**Hand-over note, visit to a depot service company**

The customer keeps driverless fleet vehicles charged and builds its own field equipment. At night nobody is there to plug in. They want a charging robot: a jointed arm on a fixed control pedestal that plugs a standard charging gun into a parked vehicle. They will build 50 a year and aim for €25,000 each, assembled.

**The bay**
- Wheel stops put the inlet 1.8 m from the arm's vertical turning axis, give or take 50 mm. It sits 700 to 1,000 mm high, and vehicles stand up to 5° askew.
- The island has four M16 anchors at 260 mm across and 290 mm deep. The pedestal may take 450 x 550 mm.
- Parked, the arm must stay under a 2.2 m canopy.
- Rain and frost, IP54. 230 V, 2.2 kW at most.

**The work**
- 6 kg at the arm's end, covering gripping tool, gun and lifted cable. 140 N to push the plug home. About 40 connections a day.
- Gun to GB/T 20234.2, 32 A: barrel Ø63, a waist Ø57 and 38 long, a rocker latch with a thumb pad, cable Ø32.
- Their other end tools fit ISO 9409-1-50-4-M6, so this arm should too.
- It must push a charging flap without marking it, and must not scratch paint if its outer half brushes a vehicle.

**People**
- Anyone in the bay must see its state.
- Stopping must not depend on software (ISO 13849-1). The station has its own stop buttons and area scanner, which must be able to stop the arm.
- In a power cut, one person without a laptop must be able to free the vehicle.
- Their fitters change a worn motor, gear or brake on site. Complete, it should stay under 130 kg for their van's crane.

## Design

## What the bay asks of the arm

The gun and wrist put the plug's tip 701 mm beyond the wrist's bending axis. At 1.85 m the wrist must therefore stand 1,149 mm out. With the shoulder 1,127 mm high and the inlet at 700, the span is √(1,149² + 427²) = 1,226 mm. I choose links of 790 and 618 mm, which reach 1,411 mm.

Pushing 140 N into the lowest inlet adds 140 x 0.427 = 60 N·m at the shoulder.

## An arm that folds above its cabinet

| Layout | At the brief's limits | Verdict |
|---|---|---|
| Telescopic ram on a column | Must extend about 1.58 m from a body 0.55 m deep: at least three moving stages, and still no angle correction | out |
| Five-axis arm | Cannot correct 5°; over the plug's 41 mm nose that is 3.6 mm sideways | out |
| Six-axis arm | Forearm roll J4 corrects 5° with 9 to 11° of turn, while J1 sets the wrist aside | chosen |

Parked, the upper arm leans back 24.5° and the elbow folds 140°. The elbow's top is then 1,940 mm high. The elbow axis is set 70 mm to one side. Without that offset, the forearm sleeve would come within 148·sin 40° − 64.5·cos 40° = 46 mm of the upper arm's axis, inside its Ø100 tube. The price is that the elbow folds fully only one way.

## Three drives for six joints

Each joint is a hollow coaxial drive: crossed roller bearing, strain wave gear, frameless motor, brake, two encoders and board. One size throughout would put a Ø150 housing on a Ø90 wrist. Six sizes would multiply the parts. Three sizes serve the cost aim.

| Axis | Needs, N·m | Gear rated / peak | Motor x ratio | Brake holds |
|---|---|---|---|---|
| J1 base | about 125 to accelerate | 178 / 459 | 2.4 x 120 = 288 | 360 |
| J2 shoulder | 380 held, 125 to accelerate | 382 / 841 | 4 x 160 = 640 | 800 |
| J3 elbow | 158 held, 40 to accelerate | 178 / 459 | 288 | 360 |
| J4, J5 | 40 held | 52 / 107 | 0.75 x 100 = 75 | 80 |
| J6 tool roll | about 6 held | 52 / 107 | 75 | 80 |

The J1 to J3 needs are estimates for the arm stretched level. They count tool and gun on top of the 6 kg, worth about 60 N·m at J2. J4 and J5 carry 6 kg at 0.5 m and 5.5 kg at 0.2 m, which is 40 N·m. J6 carries 6 kg about 0.1 m off its axis.

J1's bearing takes the whole arm's moment, so it gets J2's 80 x 120 x 16 bearing. Eight M8 at 16 kN press its inner ring on a shoulder 6 mm thick: 128,000 / (π x 80 x 6) = 85 MPa of shear. The notch at its R0.4 root governs, with an estimated stress under 450 MPa. That flange is therefore 7075, which yields at 503.

## Forks, tubes and floor

J2, J3 and J5 sit in forks. The drive bolts to one dowelled cheek, and a thin ball bearing in the other carries the far end. That cheek has no dowels and centres itself on the bearing.

The upper tube is Ø100 x 4 in 6061. At J2's 841 N·m peak its bored and screwed end sees a nominal stress under 40 MPa. Tripled at the holes' edges that is 120, against a yield of about 276; the daily 380 + 125 = 505 N·m makes 72 there, against a fatigue strength of about 97. Steel of the same section would add 3.6 kg and 13 N·m at J2, where the cautious count above leaves only 2 N·m.

Four 40 mm square posts carry the top plate. With the arm turned diagonally, the peak moment puts 841 / 2 x √(1/0.28² + 1/0.405²) = 1.8 kN in the worst post, and about 2.2 kN in the worst anchor.

## Finding the inlet and letting go

A spring mount that gives 5 mm at 30 N would sag 10 mm under 6 kg. The wrist is therefore rigid, and a six-axis force sensor behind the tool lets the controller yield.

Two acetal liners grip the gun's waist. A 32 mm stop behind the gun takes the plugging force, so the grip does not rely on friction. A small actuator drives a cone onto the latch's thumb pad. A rod with a rubber tip pushes the flap, and a stereo camera finds the inlet.

Rubber bellows cover forearm and wrist. Over the forearm their folds stand 16 mm clear of the tube, so they yield before metal is felt. The Ø172 band between the wrist's two bellows stands 1 mm beyond their highest folds and would meet the paint first, so it wears 2.5 mm of rubber. A bare flap rod would be soft at its tip and hard at its sides; its Ø20 core has a 3 mm rubber sleeve.

## Cables, stopping and rescue

Two 48 V cores and a thin bundle run loose through the hollow joints, so that they can twist. A jacketed cable would resist that. The small J5 drive has no way past its motor, so one Ø22 lead loops round it outside.

Stop buttons and scanner act on a safety relay. It opens two contactors in series and cuts the gate drivers' enable line and the brakes' supply.

The Ø80 lamp in the cabinet's front shows nothing to people beside or behind it. A dome beacon on the top plate's rear shows them the same state. With the arm parked, its foot and the tool hide the dome only from people within about 75° of straight ahead, and there the front lamp shows.

For rescue, a battery and a key pulse one large brake at a time. J5's brake slips at 80 N·m plus the gear's friction, so at 114 N or more by hand at the gun's tip. A 4 mm key winds the gripper open.

One degree at J2 lowers the gun's tip by 1,850 x π/180 = 32 mm, and whoever holds the key at the cabinet cannot also hold the arm. The robot must not be released without a floor prop that carries the freed link before the key is turned, and that can be lowered in small steps between turns: a fixed one would keep the plug in the inlet. It has still to be worked out where the prop bears on each link, how it stands, and how the plug comes straight out: at the lowest inlet a degree at J2 draws the tip back only 427 x π/180 = 7 mm while it drops 32 mm.

## Keeping water out

Cabinet, joints and links are sealed, and the fork shells round them drain. A collar round J1 keeps rain from its lip seal, with three drains level with the seal's face. A lip keeps each far bearing on its hub if frost loosens the fit. The cabinet has a 15 W heater.

## Materials and processes at 50 a year

Tools for fourteen moulded covers at an assumed €10,000 each would add €2,800 to each arm in the first year. Printing needs none.

| Pieces | Material | Process and what it asks |
|---|---|---|
| Floor plate, posts | S235 | laser, saw, weld |
| Plinth, shell, door | DC01 | laser, rolled corners, brake |
| Panel, sensor plate, hatch | galvanised DX51D | laser only, kept flat |
| Top plate, turntable, cheeks, sockets, tool plates | 6061 | milled; open pockets, round corners |
| Arm base, roll and motor housings, hubs | 6061 | turned; bores stepped from an end |
| Upper arm root, forearm root, wrist barrel | A356 | sand-cast; neck fillets R5, seats machined |
| Output flanges, outer bearing plates | 7075 | turned |
| Motor shafts | 42CrMo4 | turned, seats ground |
| Shells, caps, cuff rings | PA12 | printed, 2.5 to 3 mm walls, painted |
| Bellows | EPDM | pressed; folds shallow enough to leave the core |
| Band skin, rod sleeve | EPDM | cut from sheet and hose, glued on |
| Liners, rear stop, latch cam | acetal | milled or turned |

Gears, motors, bearings, brakes, encoders, switchgear, supplies, gripper, sensors and gun are bought.

## Building it and opening it again

1. Weld the frame, lower the plinth over it, and fit the deck hatch. On site it comes out through the door, on edge, to reach the anchors.
2. Fit the wired panel, shell, door and the top plate with its beacon.
3. Build each joint in its housing: output and bearing, gear, motor, brake, encoders, board.
4. Work outward from base to tool, threading the cables at each step.
5. Wire the wrist junction outside its opening, close the shells, hand over the gun, and calibrate.

For service, a pitch joint opens at its support cheek and hub. The encoder rings are lightly pressed and come off with jacking screws. The brake disc floats on a flat. Roll joints come out whole: six screws hold each in its tube.

## Check against the brief

| Target | Verdict |
|---|---|
| Inlet at 1.75 to 1.85 m, 700 to 1,000 high | met; at least 2.03 m available, and J5 bends to 75° of its 85° with the gun drawn back 110 mm |
| 5° askew | met by J4 |
| 6 kg | not yet shown; J2 holds 380 of 382 N·m rated with tool and gun counted twice, but on estimated masses; the links must be weighed and the sum redone before release, and the links lightened if it passes 382 |
| 140 N | met below gear peak: J2 440, J3 about 241 N·m at most; both exceed rated torque briefly |
| 450 x 550 mm | met, 405 x 493 over antenna, stop button and screw heads |
| 2.2 m parked | met, 1.94 m |
| 130 kg | first estimate 100 kg, sum of the parts about 115 kg; to be weighed |
| 230 V, 2.2 kW | met; 30 A x 48 V + 240 W = 1.68 kW, which stays under 2.2 kW with supplies down to 77% efficient, and such supplies reach about 90% |
| IP54, frost | to be tested |
| 40 connections a day | cable life to be tested |
| Anchors, gun, tool face | met; four Ø18 holes at 260 x 290 mm, liners 36 mm long in the Ø57 waist's 38, flange drawn to ISO 9409-1-50-4-M6 |
| Flap | to be tested |
| Paint | partly missed: bellows, wrist band and flap rod are soft; wrist head, wrist cap and tool covers are hard; these, the side plates, the looped lead's fitting and the camera's case must before release get a soft rubber skin, and the wrist head must become slimmer so that the cap still swings past it; the skin's weight has to fit into the 60 N·m that J2's sum counts twice, of which the band's 68 g take 1 |
| Visible state | partly missed: with the arm parked, front lamp and beacon show to every side, but they end 970 mm above the floor and a parked vehicle hides them; before release the state must show past it too; to be worked out with the customer whether a lamp hangs under the canopy or stands on a mast outside the arm's sweep; to be tested there and in sunlight |
| Stop without software | provided; ISO 13849-1 assessment to be done |
| Rescue by one person | missed until the floor prop and the plug's way out are worked out, then to be tested; an unpropped arm sinks about a degree a pulse |
| Repair on site | provided for; to be tested |
| €25,000 | not costed, so not shown; shared drives, printed covers and sand castings serve it, but all pieces and the assembly must be priced before release |

The model does not yet include the changes required before release: it has no floor prop, no guard for the looped lead and no soft skin on the hard parts named above, its wrist head is not yet slimmer, and no lamp shows past a parked vehicle.

Weak spots still open: J2's continuous margin is thin and rests on estimated masses, and the looped lead is exposed and needs a guard against snagging, which has still to be designed. With the forearm unrolled, an inlet 800 mm high and nearer than about 1.6 m cannot be approached straight on from 110 mm away.

design.py (build123d, millimetres) builds the pieces and their assembly, and ends with product, the parts list, where each made piece names the folder of its shop programs. Its other words: bodies: what moves as one, the first standing still; joins: how the copies of a body hold; joints: a tree, each at 0 in the pose drawn; couples: gears, screws, belts and cables; followers: pushed along until they touch; cables: drawn only; order: each copy with the way it comes from, and how far; show: about six seconds of the product at work; stands: false if it is held, hung or bolted down; mounted: what a wall, door or bench holds; yearly: how many are made in a year; spec: the ratings, loads, sizes and flows of such a product; drives: what moves each axis; tools: tool points with their payload; unit: two parts of one bought reducer or screw. Part 1 of 5:

FILE: design.py
"""Automatic EV charging arm: six hollow joints, a gun gripper and a control pedestal."""

import math
from collections import defaultdict
from dataclasses import dataclass, replace
from functools import cache

from build123d import *


# ---------------------------------------------------------------- screws and fits
PITCH = {3: 0.5, 4: 0.7, 5: 0.8, 6: 1.0, 8: 1.25, 10: 1.5, 20: 1.5}
TAP_DRILL = {3: 2.5, 4: 3.3, 5: 4.2, 6: 5.0, 8: 6.8, 10: 8.5}
CLEARANCE = {3: 3.4, 4: 4.5, 5: 5.5, 6: 6.6, 8: 9.0, 10: 11.0}
COUNTERBORE = {3: 6.5, 4: 8.0, 5: 10.0, 6: 11.0, 8: 15.0, 10: 18.0}
HEAD_D = {3: 5.5, 4: 7.0, 5: 8.5, 6: 10.0, 8: 13.0, 10: 16.0}
KEY_AF = {3: 2.5, 4: 3.0, 5: 4.0, 6: 5.0, 8: 6.0, 10: 8.0}
SUNK_HEAD = 2.24  # ISO 10642 head, times the thread
PILOT_PLAY, BOND_GAP, TUBE_GAP, PRESS, RING_GRIP = 0.05, 0.05, 0.2, 0.09, 0.02
SLIDE_FIT, BORE_RELIEF, PIN_PLAY = 0.03, 0.6, 0.2  # H7/h6; a bore behind its seat; a hole that only clocks on its pin
NIP = 0.15  # a crossed roller ring, up to 0.12 under its width, stands proud of its seats, so that its plates clamp it
LEAD_IN = 0.5
WALL, SEAM = 2.5, 0.15  # printed shells, and half the gap between two

# ---------------------------------------------------------------- axes
SHOULDER_Z = 1127
UPPER_L, ELBOW_CRANK, FOREARM_L = 790, 70, 618
J1_FACE, J4_FACE, J6_FACE = 960, 470, 335  # output faces above the floor, from J3 and from J5
J2_ANGLE, J3_ANGLE, J5_ANGLE = -24.5, 140, 64.5
J1_LIMIT, J2_LIMIT, J3_LIMITS, ROLL_LIMIT, J5_LIMIT = 170, 100, (-85, 145), 120, 85

# ---------------------------------------------------------------- pedestal, about its own middle
CABINET_W, CABINET_D, CABINET_R, CABINET_Y = 370, 450, 25, 75
TOP_Z, TOP_T = 930, 33
PLINTH_H, PLINTH_LIP, PLINTH_T = 240, 8, 2
SHEET_T = 1.5
SHELL_H = TOP_Z - TOP_T - PLINTH_H
PLINTH_W, PLINTH_D, PLINTH_R = CABINET_W + 2 * PLINTH_LIP, CABINET_D + 2 * PLINTH_LIP, CABINET_R + PLINTH_LIP
SLOT_W, SLOT_H, SLOT_Z = 80, 20, 804
LAMP_D, LAMP_Z = 80, 702
BEACON_AT, BEACON_D, BEACON_H = (-100, 130), 50, 40  # on the top plate, low enough for the upper arm to pass over it at J2's limit
WINDOW_FLANGE, WINDOW_T = 8, 4
DOOR_FRONT, DOOR_REAR, DOOR_GAP = -145, 150, 2  # the door's edges
DOOR_FLANGE, PIVOT_IN, PIVOT_D, PIVOT_COLLAR, DOOR_SWING = 20, 11, 6, 1.5, 100
DOOR_H = SHELL_H - 2 * PIVOT_COLLAR - 0.5
PIVOT = (PIVOT_IN - CABINET_W / 2, DOOR_REAR - PIVOT_IN)
GASKET_W, GASKET_T, GASKET_FREE, SEAL_TUBE, SEAL_TUBE_R, FRAME_SET_BACK = 10, 5.5, 8, 20, 2, 5
SEAL_Y, SEAL_SIZE, FRAME_DEPTH = -8, (242, 605), SHEET_T + GASKET_T + SEAL_TUBE  # the line of the door's seal
LOCK_Y, LOCK_Z, LOCK_W, LOCK_L, LOCK_HOLE, LOCK_SCREWS = -105, 646, 30, 112, 22, (-30, -80)
ANTENNA_Y, ANTENNA_Z, ANTENNA_SIZE, ANTENNA_SCREW = 177, 869, (40, 48, 27), 15
SOCKET_Y, SOCKET_Z, SOCKET_D, SOCKET_THREAD = 180, 208, 33, 24
GLANDS = {"service": (32, 195), "mains": (65, 195), "guard": (98, 195)}  # in the deck
FLOOR_T, FLOOR_OPENING, ANCHORS, ANCHOR_D = 10, (180, 300), (260, 290), 18  # four M16 anchors
SKIRT_SCREW_X = 130
POST, POST_WALL, POST_R, POST_X, POST_CAP_T = 40, 2.5, 5, 140, 12
RIVET_NUT_HOLE, RIVET_NUT_HEAD, RIVET_NUT_L, RIVET_NUT_THREAD, CLINCH_HOLE = 7, 1, 12, 5.5, 5.4  # M5 in the posts, M4 in the panel
POST_Y = CABINET_D / 2 - SHEET_T - RIVET_NUT_HEAD - POST / 2
POST_L = TOP_Z - TOP_T - FLOOR_T - POST_CAP_T
POSTS = [(x, y) for y in (-POST_Y, POST_Y) for x in (-POST_X, POST_X)]
FIX_LOW, FIX_MID, FIX_HIGH = 300, 660, 840  # heights of the posts' rivet nuts
DECK_OPENING, HATCH_LAP, HATCH_GASKET_T, HATCH_GASKET_FREE = (276, 316), 16, 2.5, 3
POST_SINK, SCREW_PLUG_T = 16.5, 5  # a post's screw lies on a bonded seal, under a flush plug
BONDED_SEAL = (10.7, 12.6, 16, 1.5, 0.22)  # M10: lip's bore, ring's bore, outside, thickness, the lip's free rise
TOP_SKIN, TOP_RECESS_D, TOP_POCKET, TOP_POCKET_Y = 10, 212, (320, 110), 120  # hollows under the top plate
SIDE_HOLLOW, SIDE_HOLLOW_AT = (26, 215), (143, -62)
PANEL_T, PANEL_SIZE, SENSOR_PLATE = 2, (432, 600), (312, 220)
UNITS = {"supply": (105, 440, 127, 295, 41), "computer": (-85, 370, 180, 130, 55), "resistor": (-85, 530, 165, 50, 30)}  # on the panel: x, y, width, height, depth
UNIT_FOOT, FRONT_SCREW = 2, 28
EARTH_BAR, EARTH_BAR_SIZE, EARTH_BAR_SCREW, EARTH_WAYS, EARTH_PITCH = (-105, 610), (130, 9, 9), 59, 12, 9  # on the panel
EARTH_STUDS = {"panel": (-20, 610), "door": (70, 380), "shell": (60, 600), "deck": (-60, 195), "top": (40, 45)}  # each on its own piece
STUD_M, STUD_L, TOOTHED_T, LUG_T = 4, 10, 0.5, 1
FAN, FAN_T, FAN_FLANGE, FAN_HOLE, FAN_SCREWS, FAN_X, FAN_Z, VENT_Z = 120, 25, 4, 115.6, 105, -40, 340, 790  # on the rear
STOP_X, STOP_Z, STOP_HOLE = -40, 660, 22.5  # on the rear
SWITCHES, RESCUE_AT = {"Selector": (STOP_X, 580), "Release": (15, 580)}, (15, STOP_Z)  # on the rear
RAIL_L, RAIL_W, RAIL_H, RAILS, RAIL_SCREW = 356, 35, 7.5, (700, 812), 170  # top-hat rails EN 60715, for power and for 24 V

# ---------------------------------------------------------------- arm base
BASE_COVER_D, BASE_COVER_H, BASE_COVER_WALL, BASE_COVER_EDGE, BASE_COVER_HOLE = 282, 44, 3, 6, 226
BASE_D, BASE_T, BASE_PCD, BASE_DOWEL = BASE_COVER_D - 2 * BASE_COVER_WALL - 0.4, 18, 240, 8
BASE_SLOT = (10, BASE_DOWEL + PILOT_PLAY)  # for the second dowel: along the line of the two, and across it
BASE_L, BASE_CORD, BASE_GROOVE = 73, 2.5, (129, 2)  # its O-ring's cord, and the groove in the top plate
CLAMP_RING_T, RAIN_COLLAR, RING_DRAIN_D, RING_DRAINS = 12, (112, 6), 4, (0, 120, 240)  # collar: outside, height
WEEP_D, WEEP_ANGLES = 5, (60, 120)  # at the cover's rear, level with the base's flange
RIM_SCREW_Z, RIM_SCREW_ANGLES = 941, (90, 210, 330)
FOOT_D, FOOT_Z, FOOT_H = 236, 975, 27


# ---------------------------------------------------------------- joint drives, along z from the output face
PLATE_T, PLATE_SET_BACK, NOSE_L, PILOT_L, CUP_WASHER_T = 5, 1, 3, 3, 2
SEAL_FACE = 1.4  # a lip seal's weather side
BALL_W, BALL_LIP, SPIGOT_L, SPLINE_SCREWS, CUP_SCREWS = 7, 1.5, 2.5, 12, 8
BRAKE_GRIP, STANDOFF_L, BOARD_T, READ_HEAD_T, READ_GAP = 9.5, 8, 1.6, 2.2, 0.5
SPRING_ROOM, SPRING_FREE, SPRING_T = 1, 1.4, 0.4  # the wave spring behind a motor's rear bearing
BUSH_L, TUBE_STEP, SHAFT_STEP, HUB_FLOAT = 10, 0.5, 1, 1
BOARD_ROOM, HUB_FLOOR, HUB_WALL, HUB_SCREW, HUB_CORD, HUB_GROOVE = 7.5, 1.5, 2, 4.5, 1, 1.4
PIN_BACK = 4.6  # a power socket's pins, from the board's rim
TIE_BACK, TIE_HOLE, TIE_BAND = 22, 2.8, (2.5, 1)  # the cable tie over a power plug's tail
FLANGE_DOWEL, FLAT_DEPTH, HUB_SEAT, HUB_FLANGE = 3, 0.7, 8, 4
ROOT_R = 0.4  # under the flange's shoulder, clear of the inner ring's chamfer
OUT_GRIP, OUT_SCREW_L = {8: 6, 6: 6, 4: 5}, {8: 20, 6: 20, 4: 16}  # by thread: the link's thickness under an output screw's head, and its length


@dataclass(frozen=True)
class Plug:
    """A side-entry socket with its plug in it. It faces a board's middle; back and tail are measured from the rim."""
    name: str
    sold_as: str
    back: float
    tail: float
    width: float
    height: float
    grams: float
    pins: tuple = ()  # where they go through the board, across the socket
    pin_hole: float = 1.9


POWER_PLUG = Plug("Power plug", "XT30 socket and plug, keyed, 15 A, 30 A peak", 3, 25, 10.2, 5.2, 3, (-2.5, 2.5))
LARGE_MOTOR_PLUG = Plug("Phase plug large", "latching power socket and plug, pitch 4, three poles, keyed, 40 A", 2, 21, 17, 5.6, 6, (-4, 0, 4), 2.2)
SMALL_MOTOR_PLUG = Plug("Phase plug small", "MR30 socket and plug, three poles, keyed, 15 A, 30 A peak", 3, 25, 13, 5.2, 4, (-3.5, 0, 3.5))
LARGE_BUS_PLUG = Plug("Bus plug large", "latching crimp socket and plug, pitch 1.5, ten poles, 3 A", 3, 11, 18.8, 2, 0.6)
SMALL_BUS_PLUG = Plug("Bus plug small", "latching crimp socket and plug, pitch 1.5, seven poles, 3 A", 3, 11, 14.3, 2, 0.5)
BRAKE_PLUG = Plug("Coil plug", "latching crimp socket and plug, pitch 1.5, two poles, 3 A", 3, 11, 6.8, 2, 0.2)


@dataclass(frozen=True)
class Rear:
    """Encoders and board, shared by drives of like size."""
    name: str
    output_ring_d: float
    motor_ring_d: float
    board_d: float
    board_bore: float
    board_pcd: float
    first_hole: float
    head_angle: float
    notch_w: float
    board_notch: tuple  # the radius that it reaches, its width
    core_d: float  # of the 48 V cores that leave the board
    phases: tuple  # angles of the three half bridges
    plug_angles: tuple
    motor_plug: Plug
    bus_plug: Plug

    @property
    def sockets(self):
        """Each socket's plug and angle."""
        plugs = {"motor": self.motor_plug, "power out": POWER_PLUG, "bus out": self.bus_plug, "bus in": self.bus_plug, "power in": POWER_PLUG, "brake": BRAKE_PLUG}
        return {socket: (plug, angle) for (socket, plug), angle in zip(plugs.items(), self.plug_angles)}

    def socket_frame(self, socket):
        """On the board's top at its rim, x outward."""
        return Rot(0, 0, self.sockets[socket][1]) * Pos(self.board_d / 2, 0, BOARD_T)

    @property
    def read_heads(self):
        """Where the output ring and the motor ring are read."""
        return [polar(d - 3, 1, self.head_angle)[0] for d in (self.output_ring_d, self.motor_ring_d)]

    @property
    def board_holes(self):
        return polar(self.board_pcd, 3, self.first_hole)

    @property
    def tie_holes(self):
        return [tuple((self.socket_frame(socket) * Pos(-TIE_BACK, side * (POWER_PLUG.width + TIE_BAND[1]) / 2)).position)[:2]
                for socket in ("power in", "power out") for side in (-1, 1)]


@dataclass(frozen=True)
class Size:
    """One size of joint drive."""
    name: str
    ratio: int
    rated: int
    peak: int
    spline: tuple  # circular spline: outside, width, bolt circle, thread
    cup: tuple  # flexspline: pitch circle, length below the spline, room in the housing
    boss: tuple  # its boss: outside, bore, bolt circle, thickness, thread
    roller: tuple  # crossed roller bearing: bore, outside, width
    shoulder_t: float  # of the flange behind its inner ring, which bears the output screws' whole preload
    plate: tuple  # outer bearing plate: outside, bolt circle, thread, screws, their grip
    out: tuple  # output face: pilot, bolt circle, thread, screws
    inner_d: float
    tube: tuple  # central tube: outside, bore
    shaft: tuple  # motor shaft: bore, bearing seat, bearing outside
    stator: tuple  # outside, bore, stack, end winding, bare rim
    rotor_bore: float
    nest: float  # how far the bearing bosses reach into wave generator and brake
    through_hole: float
    screw_l: tuple  # spline screws, cup screws, plate screws
    brake: tuple  # outside, bolt circle, length, depth of its disc
    rear: Rear

    @property
    def z_shoulder(self):
        return PLATE_T + self.roller[2]

    @property
    def z_boss(self):
        return self.z_shoulder + self.shoulder_t

    @property
    def z_seat(self):
        return self.z_boss + self.cup[1]

    @property
    def z_motor(self):
        return self.z_seat + self.spline[1]

    @property
    def end_wall(self):
        return BALL_W + BALL_LIP - self.nest

    @property
    def z_floor(self):
        return self.z_motor + self.end_wall

    @property
    def z_stack(self):
        return self.z_floor + 1 + self.stator[3]

    @property
    def z_shield(self):
        return self.z_stack + self.stator[2] + self.stator[3] + 1

    @property
    def z_brake(self):
        return self.z_shield + self.end_wall

    @property
    def z_encoder(self):
        return self.z_brake + self.brake[2]

    @property
    def z_board(self):
        return self.z_encoder + STANDOFF_L

    @property
    def z_track(self):
        return self.z_board - READ_HEAD_T - READ_GAP

    @property
    def z_motor_ring(self):
        return self.z_encoder + 0.3

    @property
    def z_shaft_end(self):
        return self.z_encoder + 2.7

    @property
    def z_output_ring(self):
        return self.z_shaft_end + 0.4

    @property
    def rear_nest(self):
        return self.nest + SPRING_ROOM

    @property
    def brake_holes(self):
        return polar(self.brake[1], 3, self.rear.first_hole - 60)

    @property
    def clock_pins(self):
        """One clocks spline and motor housing to the joint's housing, the other the end shield."""
        return polar(self.spline[2], 2, 90)

    @property
    def hub_d(self):
        return self.shaft[1] - 1

    @property
    def ball_seat(self):
        return self.shaft[1] + RING_GRIP / 2  # k5

    @property
    def seal_d(self):
        return self.inner_d + 10

    @property
    def out_holes(self):
        return polar(self.out[1], self.out[3], 180 / self.out[3])

    @property
    def dowel(self):
        return [(self.out[1] / 2 + 1.25, 0)]

    @property
    def plate_holes(self):
        return polar(self.plate[1], self.plate[3], 180 / self.plate[3])

    @property
    def spline_holes(self):
        return polar(self.spline[2], SPLINE_SCREWS, 180 / SPLINE_SCREWS)

    @property
    def cup_holes(self):
        return polar(self.boss[2], CUP_SCREWS)


LARGE = Rear("large", output_ring_d=41, motor_ring_d=56, board_d=92, board_bore=26, board_pcd=68, first_hole=90, head_angle=232, notch_w=14, board_notch=(35, 16),
             core_d=2.8, phases=(22, 46, 70), plug_angles=(116, 154, 185, 235, 270, 306), motor_plug=LARGE_MOTOR_PLUG, bus_plug=LARGE_BUS_PLUG)
SMALL = Rear("small", output_ring_d=23, motor_ring_d=35, board_d=78, board_bore=13, board_pcd=43, first_hole=105, head_angle=128, notch_w=7, board_notch=(30, 10),
             core_d=2.2, phases=(20, 49, 78), plug_angles=(132, 179, 209, 246, 283, 320), motor_plug=SMALL_MOTOR_PLUG, bus_plug=SMALL_BUS_PLUG)
SIZE_40 = Size("40", 160, 382, 841, spline=(135, 17, 120, 6), cup=(101.6, 28.6, 106), boss=(64, 32, 50, 8.5, 10), roller=(80, 120, 16), shoulder_t=6,
               plate=(150, 135, 4, 8, 4), out=(36, 66, 8, 8), inner_d=94, tube=(28, 25), shaft=(31, 40, 52), stator=(100, 75, 25, 6, 2.5),
               rotor_bore=62, nest=3.5, through_hole=6.8, screw_l=(80, 25, 12), brake=(92, 84, 16, 7.2), rear=LARGE)
SIZE_32 = Size("32", 120, 178, 459, spline=(110, 14, 100, 5), cup=(81.3, 23.8, 89), boss=(52, 26, 40, 6.8, 8), roller=(70, 100, 13), shoulder_t=3,
               plate=(122, 111, 4, 8, 4), out=(30, 58, 6, 8), inner_d=80, tube=(22, 19), shaft=(24, 30, 42), stator=(85, 63, 23, 5.5, 2.2),
               rotor_bore=51, nest=3.5, through_hole=5.8, screw_l=(70, 20, 12), brake=(76, 68, 13, 1.7), rear=LARGE)
SIZE_20 = Size("20", 100, 52, 107, spline=(70, 7.5, 62, 3), cup=(50.8, 21.3, 55), boss=(32, 16, 24, 4.3, 5), roller=(40, 65, 10), shoulder_t=2,
               plate=(84, 75, 3, 12, 4), out=(22, 31, 4, 8), inner_d=48, tube=(14, 12), shaft=(15, 20, 32), stator=(50, 35, 25, 4, 1.6),
               rotor_bore=26, nest=0, through_hole=3.7, screw_l=(65, 12, 10), brake=(50, 43, 13, 1.7), rear=SMALL)
# J1's one bearing carries the whole arm's moment, so it is that of size 40, under a thick ring: at J2's peak the worst M6 sees 4.3 kN, half its preload.
# Eight M8 press its inner ring, and J2's, on the flange's shoulder with 128 kN: 85 MPa of shear, and under 450 in the root against the 7075's 503.
BASE_END = replace(SIZE_32, roller=SIZE_40.roller, shoulder_t=SIZE_40.shoulder_t, out=SIZE_40.out, inner_d=SIZE_40.inner_d, plate=(170, 136, 6, 12, CLAMP_RING_T),
                   screw_l=(*SIZE_32.screw_l[:2], 25))
AIR_GAP = 0.6
LINER_T, CABLE_SEAL_L, CABLE_SEAL_BEAD, BUS_D = 0.4, 5, 0.8, 3.5
LOOM = {"plus": 3.6, "minus": 0.2, "bus": -3.5}  # two 48 V cores and a bundle of thin ones lie side by side: their offsets from the middle


# ---------------------------------------------------------------- forks: x along the link, z along the joint, origin on its axis
@dataclass(frozen=True)
class Fork:
    """Two cheeks round a joint's barrel, under two shells."""
    size: Size
    half_width: float
    edge_r: float
    slot: float  # half the opening between the shells
    gap: float  # half the distance between the cheeks
    cheek_t: float
    cheek: tuple  # circles (x, y, r) that its outline runs round
    bolt_m: int
    bolts: tuple
    dowels: tuple
    window: tuple  # cable way: x, y, diameter
    support: tuple  # far bearing: bore, outside, width, its distance from the cheek's face
    hub: tuple  # the cap that carries it: its seat on the barrel, its outside, the angles of its screws
    near_screws: tuple
    far_screws: tuple

    @property
    def outer(self):
        return self.gap + self.cheek_t

    @property
    def barrel_end(self):
        return 2 * self.gap - PLATE_T

    @property
    def z_support(self):
        return 2 * self.gap + self.support[3]

    @property
    def hub_outside(self):
        """The wrist's board is wider than its barrel's bore, so its hub goes over the barrel and not into it."""
        return self.hub[1] > self.size.plate[0]

    def hub_screws(self, d):
        return facing_out(d, self.barrel_end - (HUB_SEAT - HUB_SCREW if self.hub_outside else HUB_SCREW), self.hub[2])


def pairs(x, *ys, about=0):
    return tuple((x, about + side * y) for y in ys for side in (-1, 1))


SHOULDER_R, ELBOW_R, HEAD_R = 83, 65, 70
CAP_D, CAP_RING_D, CAP_RING_T = 106, 122, 3
TURNTABLE_W, TURNTABLE_T, TURNTABLE_FLOOR, TURNTABLE_X = 144, 40, 21, J1_FACE - SHOULDER_Z
TURNTABLE_BOSS, TURNTABLE_POCKET, TURNTABLE_SCREW_L, DRAIN_D = 14, 86, 35, 7
TIE_X, TIE_T, TIE_SCREW_Y = -97, 10, 40
CHEEK_DOWEL = 6
SUPPORT_LIP, SUPPORT_FLOAT = 2, 0.5  # the lip behind a far bearing's outer ring, and the room before it
SHOULDER_FORK = Fork(SIZE_40, half_width=96, edge_r=18, slot=57, gap=66, cheek_t=14, cheek=((-146, -66, 6), (0, 0, 72), (-146, 66, 6)),
                     bolt_m=8, bolts=pairs(-141, 40, 59), dowels=pairs(-141, 22), window=(-114, 0, 22), support=(120, 136, 8, 2), hub=(144, 150, (55, 145, 270)),
                     near_screws=pairs(-89, 55), far_screws=pairs(-89, 55))
ELBOW_FORK = Fork(SIZE_32, half_width=82, edge_r=16, slot=52, gap=58, cheek_t=10,
                  cheek=((-107, -112, 6), (-64, -75, 43), (0, 0, 61), (-107, -28, 6)), bolt_m=6,
                  bolts=pairs(-105, 33, about=-ELBOW_CRANK) + pairs(-85, 33, about=-ELBOW_CRANK), dowels=pairs(-95, 20, about=-ELBOW_CRANK),
                  window=(-97, -ELBOW_CRANK, 23), support=(101.6, 114.3, 6.35, 1.5), hub=(116, 122, (125, 215, 305)),
                  near_screws=((17, 13), (-67, -106)), far_screws=((-72, -40), (-67, -106)))
WRIST_FORK = Fork(SIZE_20, half_width=80, edge_r=33, slot=47, gap=54, cheek_t=10, cheek=((-85, -30, 6), (0, 0, 55), (-85, 30, 6)),
                  bolt_m=6, bolts=pairs(-83, 25) + pairs(-57, 25), dowels=pairs(-70, 15), window=(-70, 0, 16), support=(88.9, 101.6, 6.35, 1),
                  hub=(80, 91, (50, 180, 300)), near_screws=pairs(-70, 26), far_screws=pairs(-70, 26))
ELBOW_COLLAR_D, ELBOW_COLLAR_X, ELBOW_FLARE_X, ELBOW_BODY_X, ELBOW_LOBE = 112, -152.5, -141, -118, (-64, 50)
HEAD_NECK_D, HEAD_NECK_X, HEAD_FLARE_X, HEAD_BODY_X, HEAD_DEPTH = 131, -156, -124, -94, 160
ELBOW_BLOCK, ELBOW_SOCKET_X, ELBOW_SOCKET_BORE, ELBOW_SOCKET_TOP = (-116, -76, 96), -166, 80, 6  # from, to, width
WRIST_BLOCK, WRIST_NECK_D, WRIST_NECK_BORE, WRIST_POCKET, SOCKET_FLOOR = (-92, -48, 72), 56, 44, (72, 56), 5
LID_T, LID_SCREWS = 1.5, ((40, 17), (-40, -17))
JUNCTION_SIZE, JUNCTION_SCREW, JUNCTION_OPENING = (18, 42, 20), 14, (30, 52)  # in the socket's upper side, which stays free between the cheeks
JUNCTION_LID, JUNCTION_LID_SCREW, SERVICE_LOOP = (40, 96), 42, 24  # the leads loop out so far past the socket's middle
LEAD_X, LEAD_D, LEAD_HOLE, LEAD_WAY = -131, 22, 26, 16
STUB_D, STUB_BORE = 20, 12

# ---------------------------------------------------------------- tubes and bellows, measured from the joint before them
UPPER_TUBE_D, UPPER_TUBE_WALL, UPPER_TUBE_FROM, UPPER_TUBE_TO = 100, 4, 76, UPPER_L + ELBOW_BLOCK[0]
TRIM_D, TRIM_W, TRIM_AT = 111, 13, (77, 624)
UPPER_SCREWS = (83.5, 645)
TUBE_D, TUBE_WALL = 90, 3  # forearm and wrist tubes
TUBE_SKIM = 1  # each tube's ends are bored out so much for their spigots
FOREARM_TUBE_FROM = 67
ROLL_COLLAR, ROLL_L, TUBE_SCREW = 20, 54, 12  # along the roll housing; screws from a tube's end
FOREARM_TUBE_TO = J4_FACE - ROLL_COLLAR
UPPER_SPIGOT, FOREARM_SPIGOT, SPIGOT_WALL, NECK_FILLET = 40, 34, 7, 5
NECK_WINDOW = (20, 26, 16)  # cable way from barrel to neck: offset, length, width
BELLOWS_T, BAND_CLAMP_T, BAND_CLAMP_W = 2, 0.6, 6
FOREARM_NECK, FOREARM_FLARE, FOREARM_END, FOREARM_SEAT = (68, 104), 142, 460, 125
FOREARM_RIBS = (152, 9, 33, 127, 135)  # first at, pitch, number, root, crest
WRIST_CAP_D, WRIST_CAP_FROM, WRIST_CAP_TO, WRIST_CAP_EDGE = 174, 74, 100, 4
DOME_D, DOME_H, DOME_EDGE = 150, 11, 9
CAP_COLLAR_D, CAP_COLLAR_H, COLLAR_SCREWS = 84, 8, (45, 75, 225, 255)
WRIST_BAND_D, WRIST_BAND_FROM, WRIST_BAND_TO = 172, 148, 194
BAND_SKIN_T, BAND_SKIN_HOLE = 2.5, 31  # rubber round the band, open round the lead's gland
WRIST_SEAT, WRIST_CUFF, WRIST_END = 148, 7, 370
SHORT_RIBS = (WRIST_CAP_TO + WRIST_CUFF + 0.5, 11, 3, 152, 170)
CUFF_SCREWS, NECK_SCREW_AT, CUFF_SCREW_AT, INSERT_L = (0, 180), 90, 354, 6  # they pin the bellows' smooth ends against turning
LONG_RIBS = (WRIST_BAND_TO + WRIST_CUFF + 0.5, 13.5, 10, 146, 167)
GLAND_AT = 168
WRIST_NECK, WRIST_PILOT, WRIST_NECK_PCD, COLLAR_SEAT, COLLAR_SEAT_L = 64, 36, 50, 60, 12
MOUNT_D, MOUNT_T, MOUNT_AT = 132, 6.5, WRIST_CAP_FROM + WALL
MOUNT_SPIGOT = 24
WRIST_TUBE_FROM, WRIST_TUBE_TO = MOUNT_AT + MOUNT_T, J6_FACE - ROLL_COLLAR
RADIAL_SCREWS, ROLL_SCREWS = range(0, 360, 90), range(0, 360, 60)  # at a tube's bonded end, and round a roll joint, which comes out whole

# ---------------------------------------------------------------- tool: z down the wrist from J5, x toward the gun's handle, y to the left
FLANGE_D, FLANGE_T, FLANGE_PCD, FLANGE_PILOT, FLANGE_RECESS, FLANGE_PIN = 63, 15, 50, 31.5, 6.5, 6  # ISO 9409-1-50-4-M6
SENSOR_D, SENSOR_L, TOOL_BORE = 80, 25, 14
CARRIER_Z, CARRIER_T, CARRIER_X, CARRIER_HALF = J6_FACE + FLANGE_T + SENSOR_L, 10, (-72, 35), 51
SIDE_T, SIDE_X, SIDE_END, SIDE_SCREWS = 10, (-70, 35), 535, (-55, -17.5, 20)
SIDE_POCKET_DEPTH, SIDE_POCKET_RIM = 6.5, 15
HOOD_TOP, HOOD_WAIST, HOOD_END, HOOD_SPLIT = 372, 412, 528, 0
HOOD_UPPER, HOOD_LOWER = (-84, 62, 136, 26), (-80, 47, 128, 10)  # from x, to x, width, corner
HOOD_SCREWS = (430, 510)
BROW_Z, BROW_R, BROW_SPAN, BROW_W, BROW_T = 388, 100, 104, 5, 3
ROD_X, ROD_D, ROD_L, ROD_TIP, ROD_PIP = -50, 26, 55, 12, 5
ROD_CORE = 20  # the flap rod's metal, under a rubber sleeve
CAMERA_X, CAMERA_Z, CAMERA_SIZE, CAMERA_SCREW = -26, 452, (80, 18, 82), 25
SONAR_X, SONAR_Z, SONAR_SIZE, CAMERA_PLUG = 14, 500, (20, 12, 32), (6, 462)
GUN_X, GUN_Z, GUN_D, GUN_L, GUN_WAIST = -25, 474, 63, 186, (57, 12, 50)  # waist: diameter, from, to
NOSE_D, NOSE_LENGTH, RIDGE_W = 60, 41, 18
HANDLE_Z, HANDLE_ANGLE, HANDLE_L, HANDLE_D, RELIEF_L, CHARGE_CABLE_D = 108, 75, 108, 60, 22, 32
GRIPPER_SIZE, GRIPPER_SCREW, FINGER_Y, FINGER_L, JAW_STROKE = (32, 76, 57), 44, 36, 20, 12  # opened, the liners clear the gun's collar by 5
FINGER_TEE_L, HAND_RELEASE, HAND_RELEASE_HOLE = 28, 36, 8  # a hexagon socket in the gripper's screw, so far below the carrier
JAW_W, JAW_T, LINER_W, LINER_L, LINER_EDGE, STOP_D = 32, 8, 84, 36, 1, 30
PUSHER_X, PUSHER_W, PUSHER_L, PUSHER_GUIDE, PUSHER_STROKE = -66, 18, 80, 55, 20
LATCH_PIVOT, LATCH_W, LATCH_TURN = (-36.5, 120), 12, 3  # the gun's rocker: x and z of its pin, width, degrees to its stop
LATCH_CAM_D, LATCH_CAM_TIP, LATCH_CAM_AT, LATCH_CAM_L, LATCH_CAM_CONE = 16, 6, 4, 22, 12
IO_X, IO_SIZE, IO_SCREW = 22, (22, 46, 50), 30
GRIPPER_Z = CARRIER_Z + CARRIER_T
FINGER_Z = GRIPPER_Z + GRIPPER_SIZE[2]
LINER_Z = GUN_Z + (GUN_WAIST[1] + GUN_WAIST[2]) / 2

LOW = (Align.CENTER, Align.CENTER, Align.MIN)
HIGH = (Align.CENTER, Align.CENTER, Align.MAX)
FLIP = Rot(180, 0, 0)


# ================================================================ features
def half_section(*corners):
    """A half section to revolve about Z, from corners (diameter, z) or (diameter, z, chamfer)."""
    spots = [Vector(c[0] / 2, c[1]) for c in corners]
    points = []
    for k, corner in enumerate(corners):
        if len(corner) > 2:
            points += [spots[k] + (spots[n % len(spots)] - spots[k]).normalized() * corner[2] for n in (k - 1, k + 1)]
        else:
            points.append(spots[k])
    with BuildSketch(Plane.XZ) as half:
        Polygon(*points, align=None)
    return half.sketch


def ring_section(bore, outside, low, high, edge=0.3):
    return half_section((bore, low, edge), (outside, low, edge), (outside, high, edge), (bore, high, edge))


def round_outline(circles):
    """An outline that runs anticlockwise round circles (x, y, r), like a belt; r is negative in a hollow and 0 at a sharp corner."""
    runs = []
    for (x0, y0, r0), (x1, y1, r1) in zip(circles, (*circles[1:], circles[0])):
        way = math.atan2(y1 - y0, x1 - x0) - math.asin((r1 - r0) / math.hypot(x1 - x0, y1 - y0))
        out = Vector(math.sin(way), -math.cos(way))
        runs.append((Vector(x0, y0) + out * r0, Vector(x1, y1) + out * r1))
    with BuildSketch() as outline:
        with BuildLine():
            for k, (start, end) in enumerate(runs):
                Line(start, end)
                if circles[(k + 1) % len(runs)][2]:
                    TangentArc(end, runs[(k + 1) % len(runs)][0], tangent=end - start)
        make_face()
    return outline.sketch


def polar(pcd, count, start=0):
    return [(pcd / 2 * math.cos(a), pcd / 2 * math.sin(a)) for a in (math.radians(start + 360 * k / count) for k in range(count))]


def facing_up(points, z):
    return [Pos(x, y, z) for x, y in points]


def facing_down(points, z):
    return [Pos(x, y, z) * FLIP for x, y in points]


def facing_out(d, z, angles=RADIAL_SCREWS):
    """Places on a round wall about Z, each with its z pointing outward."""
    return [Rot(0, 0, a) * Pos(d / 2, 0, z) * Rot(0, 90, 0) for a in angles]


def cut_hole(places, *steps):
    """Cuts a hole of steps (diameter, depth) below each place."""
    cutter = Solid.revolve(half_section((0, 0), *((d, -depth) for d, depth in steps), (0, -steps[-1][1])).face(), 360, Axis.Z)
    with Locations(*places):
        add(cutter, mode=Mode.SUBTRACT)


def drill(places, d, depth):
    cut_hole(places, (d, 0), (d, depth))


def tap_blind(places, m, engaged):
    """A blind thread for a screw that enters so far."""
    depth = engaged + 1.5 * PITCH[m]
    cut_hole(places, (m, 0), (m, depth), (TAP_DRILL[m], depth), (TAP_DRILL[m], depth + 2 * PITCH[m]))


def counterbore(places, m, sink, depth):
    head = [(COUNTERBORE[m], 0), (COUNTERBORE[m], sink)] if sink else []
    cut_hole(places, *head, (CLEARANCE[m], sink), (CLEARANCE[m], depth))


def countersink(places, m, depth):
    cut_hole(places, (SUNK_HEAD * m, 0), (CLEARANCE[m], (SUNK_HEAD * m - CLEARANCE[m]) / 2), (CLEARANCE[m], depth))


def ease(t):
    return t * t * (3 - 2 * t)


def blend(stations, y, round_d, high, wide, edge):
    """Sections across X that run from a circle to a rounded rectangle; stations are (x, share of the way)."""
    sections = []
    for x, share in stations:
        with BuildSketch(Plane.YZ.offset(x)) as section:
            with Locations((y, 0)):
                RectangleRounded(round_d + (high - round_d) * share, round_d + (wide - round_d) * share, round_d / 2 - 0.5 + (edge + 0.5 - round_d / 2) * share)
        sections.append(section.sketch)
    return sections


# ================================================================ the skin of the forks; a wall gives the room inside
def cheek_body(fork, circles, wall):
    """The side outline drawn out to the fork's width, with soft edges all round but at its foot."""
    with BuildPart() as body:
        extrude(round_outline(circles), fork.half_width - wall, both=True)
        rims = body.edges().filter_by(Axis.Z, reverse=True)
        fillet(rims.filter_by(lambda e: e.center().X > circles[0][0] + 0.1), fork.edge_r - wall)
    return body.part


@cache
def shoulder_skin(wall=0):
    fork, r, foot = SHOULDER_FORK, SHOULDER_R - wall, FOOT_Z - SHOULDER_Z
    start = foot + FOOT_H - wall
    stations = [(start - (FOOT_H - 3) * math.sin(math.radians(a)) / math.sin(math.radians(70)), (math.cos(math.radians(a)) - math.cos(math.radians(70))) / (1 - math.cos(math.radians(70))))
                for a in range(70, -1, -14)]
    sections = blend(stations, 0, FOOT_D - 2 * wall, 2 * r, 2 * (fork.half_width - wall), fork.edge_r - wall)
    with BuildPart() as skin:
        add(cheek_body(fork, ((start, -r, 0), (0, 0, r), (start, r, 0)), wall))
        loft(sections)
        extrude(sections[0], 3, dir=(-1, 0, 0))
    return skin.part


@cache
def elbow_skin(wall=0):
    fork, half, start = ELBOW_FORK, ELBOW_COLLAR_D / 2 - wall, ELBOW_BODY_X + wall
    back, front, lobe = -ELBOW_CRANK - half, -ELBOW_CRANK + half, ELBOW_LOBE[1] - wall
    circles = ((start, back, 0), (ELBOW_LOBE[0], back + lobe, lobe), (0, 0, ELBOW_R - wall), (ELBOW_BODY_X + 4, front + 12 + wall, -12 - wall), (start, front, 0))
    stations = [(start + (ELBOW_FLARE_X - ELBOW_BODY_X) * (1 - k / 6), ease(k / 6)) for k in range(7)]
    sections = blend(stations, -ELBOW_CRANK, 2 * half, 2 * half, 2 * (fork.half_width - wall), fork.edge_r - wall)
    with BuildPart() as skin:
        add(cheek_body(fork, circles, wall))
        loft(sections)
        extrude(sections[0], ELBOW_FLARE_X - ELBOW_COLLAR_X + 2 * wall, dir=(-1, 0, 0))
    return skin.part


@cache
def head_skin(wall=0):
    fork, half, start = WRIST_FORK, HEAD_DEPTH / 2 - wall, HEAD_BODY_X + wall
    crown = HEAD_BODY_X + 12
    circles = ((start, -half, 0), (crown, -1, half - 1), (0, 0, HEAD_R - wall), (crown, 1, half - 1), (start, half, 0))
    stations = [(start + (HEAD_FLARE_X - HEAD_BODY_X) * (1 - k / 6), ease(k / 6)) for k in range(7)]
    sections = blend(stations, 0, HEAD_NECK_D - 2 * wall, 2 * half, 2 * (fork.half_width - wall), fork.edge_r - wall)
    with BuildPart() as skin:
        add(cheek_body(fork, circles, wall))
        loft(sections)
        extrude(sections[0], HEAD_FLARE_X - HEAD_NECK_X + 2 * wall, dir=(-1, 0, 0))
    return skin.part


def fork_shell(fork, skin, slot_floor, side):
    """One half of a fork's skin: hollow, open between the cheeks, with two screw bosses that stand on its cheek."""
    def slot(grow):
        with BuildSketch() as opening:
            Polygon(*((x - grow, y) for x, y in slot_floor), (100, slot_floor[-1][1]), (100, slot_floor[0][1]), align=None)
        return opening.sketch

    screws = fork.far_screws if side > 0 else fork.near_screws
    facing = facing_up if side > 0 else facing_down
    with BuildPart() as room:
        add(skin(WALL))
        extrude(slot(WALL), fork.slot + WALL, both=True, mode=Mode.SUBTRACT)
        extrude(round_outline([(x, y, r + 1.8) for x, y, r in fork.cheek]), fork.slot + WALL + 1, both=True)
        Cylinder(fork.size.plate[0] / 2 + 1.2, 2 * fork.gap)
    with BuildPart() as shell:
        add(skin())
        extrude(slot(0), fork.slot, both=True, mode=Mode.SUBTRACT)
        add(room.part, mode=Mode.SUBTRACT)
        split(bisect_by=Plane.XY.offset(side * SEAM), keep=Keep.TOP if side > 0 else Keep.BOTTOM)
        with Locations(*facing(screws, side * fork.outer)):
            Cylinder(5, fork.half_width - fork.outer - 1, align=LOW)
        counterbore(facing(screws, side * fork.half_width), 3, fork.half_width - fork.outer - WALL, fork.half_width - fork.outer)
    return shell.part


@cache
def make_shoulder_shell(side):
    fork, floor = SHOULDER_FORK, TIE_X + TIE_T / 2
    face = Pos(0, 0, side * fork.half_width) * (Location() if side > 0 else FLIP)
    with BuildPart() as shell:
        add(fork_shell(fork, shoulder_skin, ((floor, -100), (floor, 100)), side))
        with Locations(face * Pos(0, 0, -1)):  # ledge for the cap's seal
            Cylinder(CAP_RING_D / 2 + 3, CAP_RING_T + 1, align=HIGH)
        cut_hole([face], (CAP_RING_D + 0.4, 0), (CAP_RING_D + 0.4, CAP_RING_T), (CAP_D - 2, CAP_RING_T), (CAP_D - 2, CAP_RING_T + 3))
    return shell.part


@cache
def make_elbow_shell(side):
    top = ELBOW_BLOCK[1]
    return fork_shell(ELBOW_FORK, elbow_skin, ((top, -150), (top, -16), (top - 49, 18), (top - 49, 100)), side)


@cache
def make_wrist_shell(side):
    top, seat = WRIST_BLOCK[1], Pos(LEAD_X, HEAD_NECK_D / 2 + 1, 0) * Rot(-90, 0, 0)
    with BuildPart() as shell:
        add(fork_shell(WRIST_FORK, head_skin, ((top, -100), (top, 100)), side))
        with Locations(seat):  # flat seat for the looped lead's holder, half in each shell
            Cylinder(LEAD_HOLE / 2 + 5, 8, align=HIGH)
        drill([seat], LEAD_HOLE, 8)
        split(bisect_by=Plane.XY.offset(side * SEAM), keep=Keep.TOP if side > 0 else Keep.BOTTOM)
    return shell.part


@cache
def make_shoulder_cap():
    """A crowned lid that presses into its seal; z = 0 on the ledge."""
    with BuildPart() as cap:
        with BuildSketch(Plane.XZ):
            with BuildLine():
                r = CAP_D / 2
                Polyline((r, CAP_RING_T), (r, 0.6), (r - 0.6, 0), (r - 1.3, 0), (r - 1.3, -2), (r - 4, -2), (r - 4, 1), (0, 2), (0, CAP_RING_T + 1.5))
                TangentArc((0, CAP_RING_T + 1.5), (r, CAP_RING_T), tangent=(1, 0))
            make_face()
        revolve(axis=Axis.Z)
    return cap.part


@cache
def make_cap_seal():
    with BuildPart() as seal:
        Cylinder(CAP_RING_D / 2, CAP_RING_T, align=LOW)
        Hole((CAP_D - 2.2) / 2)
    return seal.part


@cache
def make_base_cover():
    """z = 0 on the top plate."""
    with BuildPart() as cover:
        with Locations((0, 0, 0.5)):
            Cylinder(BASE_COVER_D / 2, BASE_COVER_H - 0.5, align=LOW)
        fillet(cover.edges().sort_by(Axis.Z)[-1], BASE_COVER_EDGE)
        inside, ceiling = BASE_COVER_D - 2 * BASE_COVER_WALL, BASE_COVER_H - BASE_COVER_WALL
        revolve(half_section((0, 0), (inside, 0), (inside, ceiling, 2), (BASE_COVER_HOLE, ceiling), (BASE_COVER_HOLE, BASE_COVER_H), (0, BASE_COVER_H)), Axis.Z, mode=Mode.SUBTRACT)
        countersink(facing_out(BASE_COVER_D, RIM_SCREW_Z - TOP_Z, RIM_SCREW_ANGLES), 4, BASE_COVER_WALL + 1)
        drill(facing_out(BASE_COVER_D, BASE_T + 1, WEEP_ANGLES), WEEP_D, BASE_COVER_WALL + 1)
    return cover.part


@cache
def make_trim_ring():
    with BuildPart() as ring:
        Cylinder(TRIM_D / 2, TRIM_W, align=LOW)
        fillet(ring.edges().filter_by(GeomType.CIRCLE), 1.5)
        Hole((UPPER_TUBE_D - 2.5) / 2)
    return ring.part


# ================================================================ bellows and wrist covers, along z from the joint before them
def ribs(first, pitch, number, root, crest):
    """The outside of a run of folds, as (diameter, z)."""
    folds = [((crest, first + pitch * (k + 0.5) - 0.6), (crest, first + pitch * (k + 0.5) + 0.6), (root, first + pitch * (k + 1))) for k in range(number)]
    return [(root, first), *(corner for fold in folds for corner in fold)]


def bellows(outside):
    with BuildPart() as sleeve:
        revolve(half_section(*outside, *((d - 2 * BELLOWS_T, z) for d, z in reversed(outside))), Axis.Z)
    return sleeve.part


def forearm_folds():
    neck, cuff = TUBE_D + 2 * BELLOWS_T, FOREARM_SEAT + 2 * BELLOWS_T
    flare = [(neck + (cuff - neck) * ease(k / 8), FOREARM_NECK[1] - 6 + (FOREARM_FLARE - FOREARM_NECK[1] + 12) * k / 8) for k in range(9)]
    return [(neck, FOREARM_NECK[0]), *flare, *ribs(*FOREARM_RIBS), (cuff, FOREARM_END - 9), (cuff, FOREARM_END)]


def wrist_folds(start, run, end):
    cuff = WRIST_SEAT + 2 * BELLOWS_T
    return [(cuff, start), (cuff, run[0]), *ribs(*run)[1:-1], (cuff, run[0] + run[1] * run[2]), (cuff, end)]


FOLDS = {"forearm": forearm_folds(), "short": wrist_folds(WRIST_CAP_TO, SHORT_RIBS, WRIST_BAND_FROM), "long": wrist_folds(WRIST_BAND_TO, LONG_RIBS, WRIST_END)}
CUFFS = {"forearm": (TUBE_D, NECK_SCREW_AT), "long": (WRIST_SEAT, CUFF_SCREW_AT)}


def cuff_screws(which, above=0):
    seat, z = CUFFS[which]
    return facing_out(seat + 2 * above, z, CUFF_SCREWS)


@cache
def make_bellows(which):
    with BuildPart() as sleeve:
        add(bellows(FOLDS[which]))
        if which in CUFFS:
            drill(cuff_screws(which, BELLOWS_T), CLEARANCE[4], BELLOWS_T + 1)
    return sleeve.part


def collar_screws(d):
    return facing_out(d, WRIST_CAP_FROM - CAP_COLLAR_H / 2, COLLAR_SCREWS)


@cache
def make_wrist_cap():
    """A collar round the wrist's neck, a dome, a rim, and the seat of the short bellows."""
    collar, rim, end = WRIST_CAP_FROM - CAP_COLLAR_H, WRIST_CAP_FROM + DOME_H, WRIST_CAP_TO + WRIST_CUFF
    with BuildPart() as cap:
        for d, start, stop, edge in ((WRIST_CAP_D, rim, WRIST_CAP_TO, WRIST_CAP_EDGE), (DOME_D, WRIST_CAP_FROM, rim, DOME_EDGE), (CAP_COLLAR_D, collar, WRIST_CAP_FROM, LEAD_IN)):
            with Locations((0, 0, start)):
                Cylinder(d / 2, stop - start, align=LOW)
            fillet(cap.edges().sort_by(Axis.Z)[0], edge)
        with Locations((0, 0, WRIST_CAP_TO)):
            Cylinder(WRIST_SEAT / 2, WRIST_CUFF, align=LOW)
        chamfer(cap.edges().sort_by(Axis.Z)[-1], LEAD_IN)
        neck, dome, room, bore, ledge = COLLAR_SEAT + 0.4, DOME_D - 2 * WALL, WRIST_CAP_D - 2 * WALL - 1, WRIST_SEAT - 2 * WALL, WRIST_CAP_TO - WALL
        revolve(half_section((0, collar), (neck + 2 * LEAD_IN, collar), (neck, collar + LEAD_IN), (neck, MOUNT_AT), (dome, MOUNT_AT, 5), (dome, rim + WALL), (room, rim + WALL, 1),
                             (room, ledge), (bore, ledge), (bore, end), (0, end)), Axis.Z, mode=Mode.SUBTRACT)
        drill(collar_screws(CAP_COLLAR_D), CLEARANCE[3], (CAP_COLLAR_D - neck) / 2 + 1)
    return cap.part


@cache
def make_wrist_band():
    low, high, hub = WRIST_BAND_FROM, WRIST_BAND_TO, TUBE_D + 0.3
    bore, room = WRIST_SEAT - 2 * WALL, WRIST_BAND_D - 2 * WALL - 1
    gland = facing_out(WRIST_BAND_D, GLAND_AT, (0,))
    with BuildPart() as band:
        revolve(half_section((bore, low - WRIST_CUFF), (WRIST_SEAT, low - WRIST_CUFF, LEAD_IN), (WRIST_SEAT, low), (WRIST_BAND_D, low, 1.5), (WRIST_BAND_D, high, 1.5), (WRIST_SEAT, high),
                             (WRIST_SEAT, high + WRIST_CUFF, LEAD_IN), (bore, high + WRIST_CUFF), (bore, high), (hub + 6, high), (hub + 6, high + 16), (hub, high + 16, LEAD_IN),
                             (hub, high - 4, LEAD_IN), (room, high - 4), (room, low + WALL), (bore, low + WALL)), Axis.Z)
        with Locations(*gland):  # boss for the looped lead's gland
            Cylinder(15, 10, align=HIGH)
        drill(gland, 20.5, 10)
    return band.part


@cache
def make_band_skin():
    """A rubber sleeve glued round the wrist band"""
    outside, low, high = WRIST_BAND_D + 2 * BAND_SKIN_T, WRIST_BAND_FROM + 1.5, WRIST_BAND_TO - 1.5
    with BuildPart() as skin:
        revolve(half_section((WRIST_BAND_D, low), (outside, low, 1), (outside, high, 1), (WRIST_BAND_D, high)), Axis.Z)
        drill(facing_out(outside, GLAND_AT, (0,)), BAND_SKIN_HOLE, BAND_SKIN_T + 3)
    return skin.part


@cache
def make_forearm_cuff_ring():
    """Carries the forearm bellows' end on J4's housing"""
    low, hub = FOREARM_END - 9, TUBE_D + 0.3
    with BuildPart() as ring:
        revolve(half_section((hub, low, LEAD_IN), (FOREARM_SEAT, low, LEAD_IN), (FOREARM_SEAT, FOREARM_END), (FOREARM_SEAT - 6, FOREARM_END), (FOREARM_SEAT - 6, low + 3),
                             (hub + 6, low + 3), (hub + 6, low + 13), (hub, low + 13)), Axis.Z)
    return ring.part


@cache
def make_wrist_cuff_ring():
    """Carries the long bellows' end on J6's housing"""
    hub, low, seat = TUBE_D + 0.3, WRIST_TUBE_TO + 1, LONG_RIBS[0] + LONG_RIBS[1] * LONG_RIBS[2] + 1
    with BuildPart() as ring:
        revolve(half_section((hub, low, LEAD_IN), (hub + 6, low), (hub + 6, low + 10), (WRIST_SEAT, seat), (WRIST_SEAT, WRIST_END), (WRIST_SEAT - 6, WRIST_END),
                             (WRIST_SEAT - 6, seat + 2), (hub, low + 12)), Axis.Z)
        with Locations(*cuff_screws("long", -1)):  # bosses for threaded inserts
            Cylinder(5.5, INSERT_L + 1, align=HIGH)
        drill(cuff_screws("long"), 5, INSERT_L + 2)
    return ring.part


# ================================================================ tool covers and gun
def hood(wall):
    sections = []
    for k in range(5):
        x0, x1, width, corner = (a + (b - a) * ease(k / 4) for a, b in zip(HOOD_UPPER, HOOD_LOWER))
        with BuildSketch(Plane.XY.offset(HOOD_TOP + wall + (HOOD_WAIST - HOOD_TOP - wall) * k / 4)) as section:
            with Locations(((x0 + x1) / 2, 0)):
                RectangleRounded(x1 - x0 - 2 * wall, width - 2 * wall, corner - wall)
        sections.append(section.sketch)
    with BuildPart() as body:
        loft(sections)
        extrude(sections[-1], HOOD_END - HOOD_WAIST + wall, dir=(0, 0, 1))
    return body.part

def hood_screws(side):
    """Where a tool cover bears on the side plates' edges."""
    return [Pos(SIDE_X[side > 0], y, z) * Rot(0, side * 90, 0) for y in (-CARRIER_HALF - SIDE_T / 2, CARRIER_HALF + SIDE_T / 2) for z in HOOD_SCREWS]


HANDLE = Pos(0, 0, HANDLE_Z) * Rot(0, 180 - HANDLE_ANGLE, 0)


@cache
def make_tool_cover(side):
    with BuildPart() as cover:
        if side > 0:  # a raised brow arches across its front
            add(hood(-BROW_T))
            with BuildSketch(Plane.YZ.offset(SIDE_X[1])) as arch:
                with Locations((0, BROW_Z + BROW_R)):
                    Circle(BROW_R)
                    Circle(BROW_R - BROW_W, mode=Mode.SUBTRACT)
                    Rectangle(BROW_SPAN, BROW_R + 1, align=(Align.CENTER, Align.MAX), mode=Mode.INTERSECT)
            extrude(arch.sketch, HOOD_UPPER[1], mode=Mode.INTERSECT)
        add(hood(0))
        add(hood(WALL), mode=Mode.SUBTRACT)
        with Locations((0, 0, HOOD_TOP)):
            Cylinder(SENSOR_D / 2 + 1, WALL, align=LOW, mode=Mode.SUBTRACT)
        with Locations((sum(SIDE_X) / 2, 0, HOOD_WAIST + 2)):  # the side plates show below the hood
            Box(SIDE_X[1] - SIDE_X[0] + 0.6, 150, HOOD_END - HOOD_WAIST, align=LOW, mode=Mode.SUBTRACT)
        split(bisect_by=Plane.YZ.offset(HOOD_SPLIT + side * SEAM), keep=Keep.TOP if side > 0 else Keep.BOTTOM)
        reach = abs(HOOD_LOWER[side > 0] - SIDE_X[side > 0])
        with Locations(*hood_screws(side)):
            Cylinder(4.5, reach - 2.9, align=LOW)
            with Locations((0, 0, 0.5)):
                Box(9, 11.5, reach - 5.5, align=LOW)
        counterbore([at * Pos(0, 0, reach) for at in hood_screws(side)], 3, reach - WALL, reach)
        if side > 0:
            with Locations(Pos(GUN_X, 0, GUN_Z) * HANDLE):  # arch over the gun's handle
                Cylinder(HANDLE_D / 2 + 2, HANDLE_L, align=LOW, mode=Mode.SUBTRACT)
            with BuildSketch(Plane.YZ.offset(HOOD_LOWER[1])):  # vents
                with Locations((0, 482)):
                    with GridLocations(9, 1, 9, 1):
                        SlotOverall(40, 3, rotation=90)
            extrude(amount=-WALL, mode=Mode.SUBTRACT)
    return cover.part


@cache
def make_gun_body():
    """z = 0 at its back, the nose toward +z."""
    waist, low, high = GUN_WAIST
    grip = [(HANDLE_D - 4 * (k % 4 in (1, 2)), HANDLE_L - 30 + 4 * (k // 2)) for k in range(12)]
    with BuildPart() as gun:
        revolve(half_section((0, 0), (GUN_D, 0, 4), (GUN_D, low), (waist, low), (waist, high), (GUN_D, high), (GUN_D, GUN_L, 1), (0, GUN_L)), Axis.Z)
        handle = revolve(half_section((0, 0), (HANDLE_D - 2, 0), (HANDLE_D - 2, 40), (HANDLE_D - 10, 62), (HANDLE_D - 10, 76), *grip, (HANDLE_D, HANDLE_L, 3), (0, HANDLE_L)), Axis.Z, mode=Mode.PRIVATE)
        with Locations(HANDLE):
            add(handle)
        with BuildSketch(Plane.XZ) as ridge:  # over the latch's rocker
            Polygon((-24, 24), (-35, 24), (-35, 62), (-45, 76), (-45, GUN_L), (-24, GUN_L), align=None)
        extrude(ridge.sketch, RIDGE_W / 2, both=True)
        with BuildSketch(Plane.XZ) as way:
            Polygon((-29.2, 24), (-43, 24), (-43, GUN_L), (-34, GUN_L), (-34, GUN_L - 12), (-32, GUN_L - 14), (-32, 80), (-29.2, 32), align=None)
        extrude(way.sketch, LATCH_W / 2 + 0.25, both=True, mode=Mode.SUBTRACT)
        drill(across([LATCH_PIVOT], RIDGE_W / 2, 1), 4.1, RIDGE_W)
    return gun.part


@cache
def make_gun_nose():
    """GB/T 20234.2 plug: a shroud with one flat, and seven contacts."""
    contacts = [((0, 0), 6), ((0, -16), 6), ((0, 16), 6), ((13.9, -8), 6), ((13.9, 8), 6), ((-11.2, -8), 3), ((-11.2, 8), 3)]
    with BuildPart() as nose:
        with BuildSketch():
            Circle(NOSE_D / 2)
            with Locations((-NOSE_D / 2, 0)):
                Rectangle(10, NOSE_D, mode=Mode.SUBTRACT)
        extrude(amount=NOSE_LENGTH)
        chamfer(nose.faces().sort_by(Axis.Z)[-1].edges(), 1.5)
        for spot, pin in contacts:
            with BuildSketch(Plane.XY.offset(NOSE_LENGTH)):
                with Locations(spot):
                    Circle(pin / 2 + 4)
                    Circle(pin / 2, mode=Mode.SUBTRACT)
            extrude(amount=-30, mode=Mode.SUBTRACT)
    return nose.part


@cache
def make_gun_relief():
    with BuildPart() as relief:
        revolve(half_section((CHARGE_CABLE_D, 0), (46, 0), (46, 6), (42, 8), (CHARGE_CABLE_D + 5, RELIEF_L), (CHARGE_CABLE_D, RELIEF_L)), Axis.Z)
    return relief.part


# ================================================================ pedestal: frame, sheet work and panel; heights from the floor
def wall_place(side, along, z, half_w=CABINET_W / 2, half_d=CABINET_D / 2):
    """A place on an outside wall, its z pointing out and its y up."""
    return {"front": Pos(along, -half_d, z) * Rot(90, 0, 0), "rear": Pos(along, half_d, z) * Rot(0, 0, 180) * Rot(90, 0, 0),
            "left": Pos(-half_w, along, z) * Rot(0, 0, -90) * Rot(90, 0, 0)}[side]


def square(side):
    return [(x * side / 2, y * side / 2) for x in (-1, 1) for y in (-1, 1)]


def skirt_screws(half_d):
    return [wall_place(side, x, FLOOR_T / 2, half_d=half_d) for side in ("front", "rear") for x in (-SKIRT_SCREW_X, SKIRT_SCREW_X)]


def unit_holes(width, height):
    return [(x * (width / 2 - 12), y * (height / 2 + 7)) for x in (-1, 1) for y in (-1, 1)]


J1_AXIS = Pos(0, -CABINET_Y, 0)
BASE_HOLES, BASE_DOWELS = polar(BASE_PCD, 8, 22.5), polar(BASE_PCD, 2)
SHELL_SCREWS = [wall_place("rear", x, z) for x in (-POST_X, POST_X) for z in (FIX_LOW, FIX_HIGH)]
FANS = [wall_place("rear", FAN_X, z) for z in (FAN_Z, VENT_Z)]
STOP_BUTTON, ANTENNA = wall_place("rear", STOP_X, STOP_Z), wall_place("left", ANTENNA_Y, ANTENNA_Z)
BEACON = Pos(*BEACON_AT, TOP_Z)
ANTENNA_HOLES = [(0, -ANTENNA_SCREW), (0, ANTENNA_SCREW)]
SERVICE_SOCKET = wall_place("left", SOCKET_Y, SOCKET_Z, PLINTH_W / 2)
RESCUE_SOCKET = wall_place("rear", *RESCUE_AT)
PANEL_HOLES = [(x, z) for x in (-POST_Y, POST_Y) for z in (FIX_LOW, FIX_HIGH)]
UNIT_HOLES = [(x + dx, y + dy) for x, y, w, h, _ in UNITS.values() for dx, dy in unit_holes(w, h)]
RAIL_HOLES = [(x, z) for z in RAILS for x in (-RAIL_SCREW, RAIL_SCREW)]
HATCH_HOLES = [(x * (DECK_OPENING[0] + HATCH_LAP) / 2, y * (DECK_OPENING[1] + HATCH_LAP) / 2) for x in (-1, -1 / 3, 1 / 3, 1) for y in (-1, -1 / 3, 1 / 3, 1) if 1 in (abs(x), abs(y))]
SENSOR_PLATE_HOLES = [(x, z) for x in (-POST_X, POST_X) for z in (FIX_MID, FIX_HIGH)]
FRONT_HOLES = [(x, z) for z in (LAMP_Z, SLOT_Z) for x in (-FRONT_SCREW, FRONT_SCREW)]
EARTH_BAR_HOLES = [(EARTH_BAR[0] + side * EARTH_BAR_SCREW, EARTH_BAR[1]) for side in (-1, 1)]
CLINCH_HOLES = [*UNIT_HOLES, *RAIL_HOLES, *EARTH_BAR_HOLES, EARTH_STUDS["panel"]]
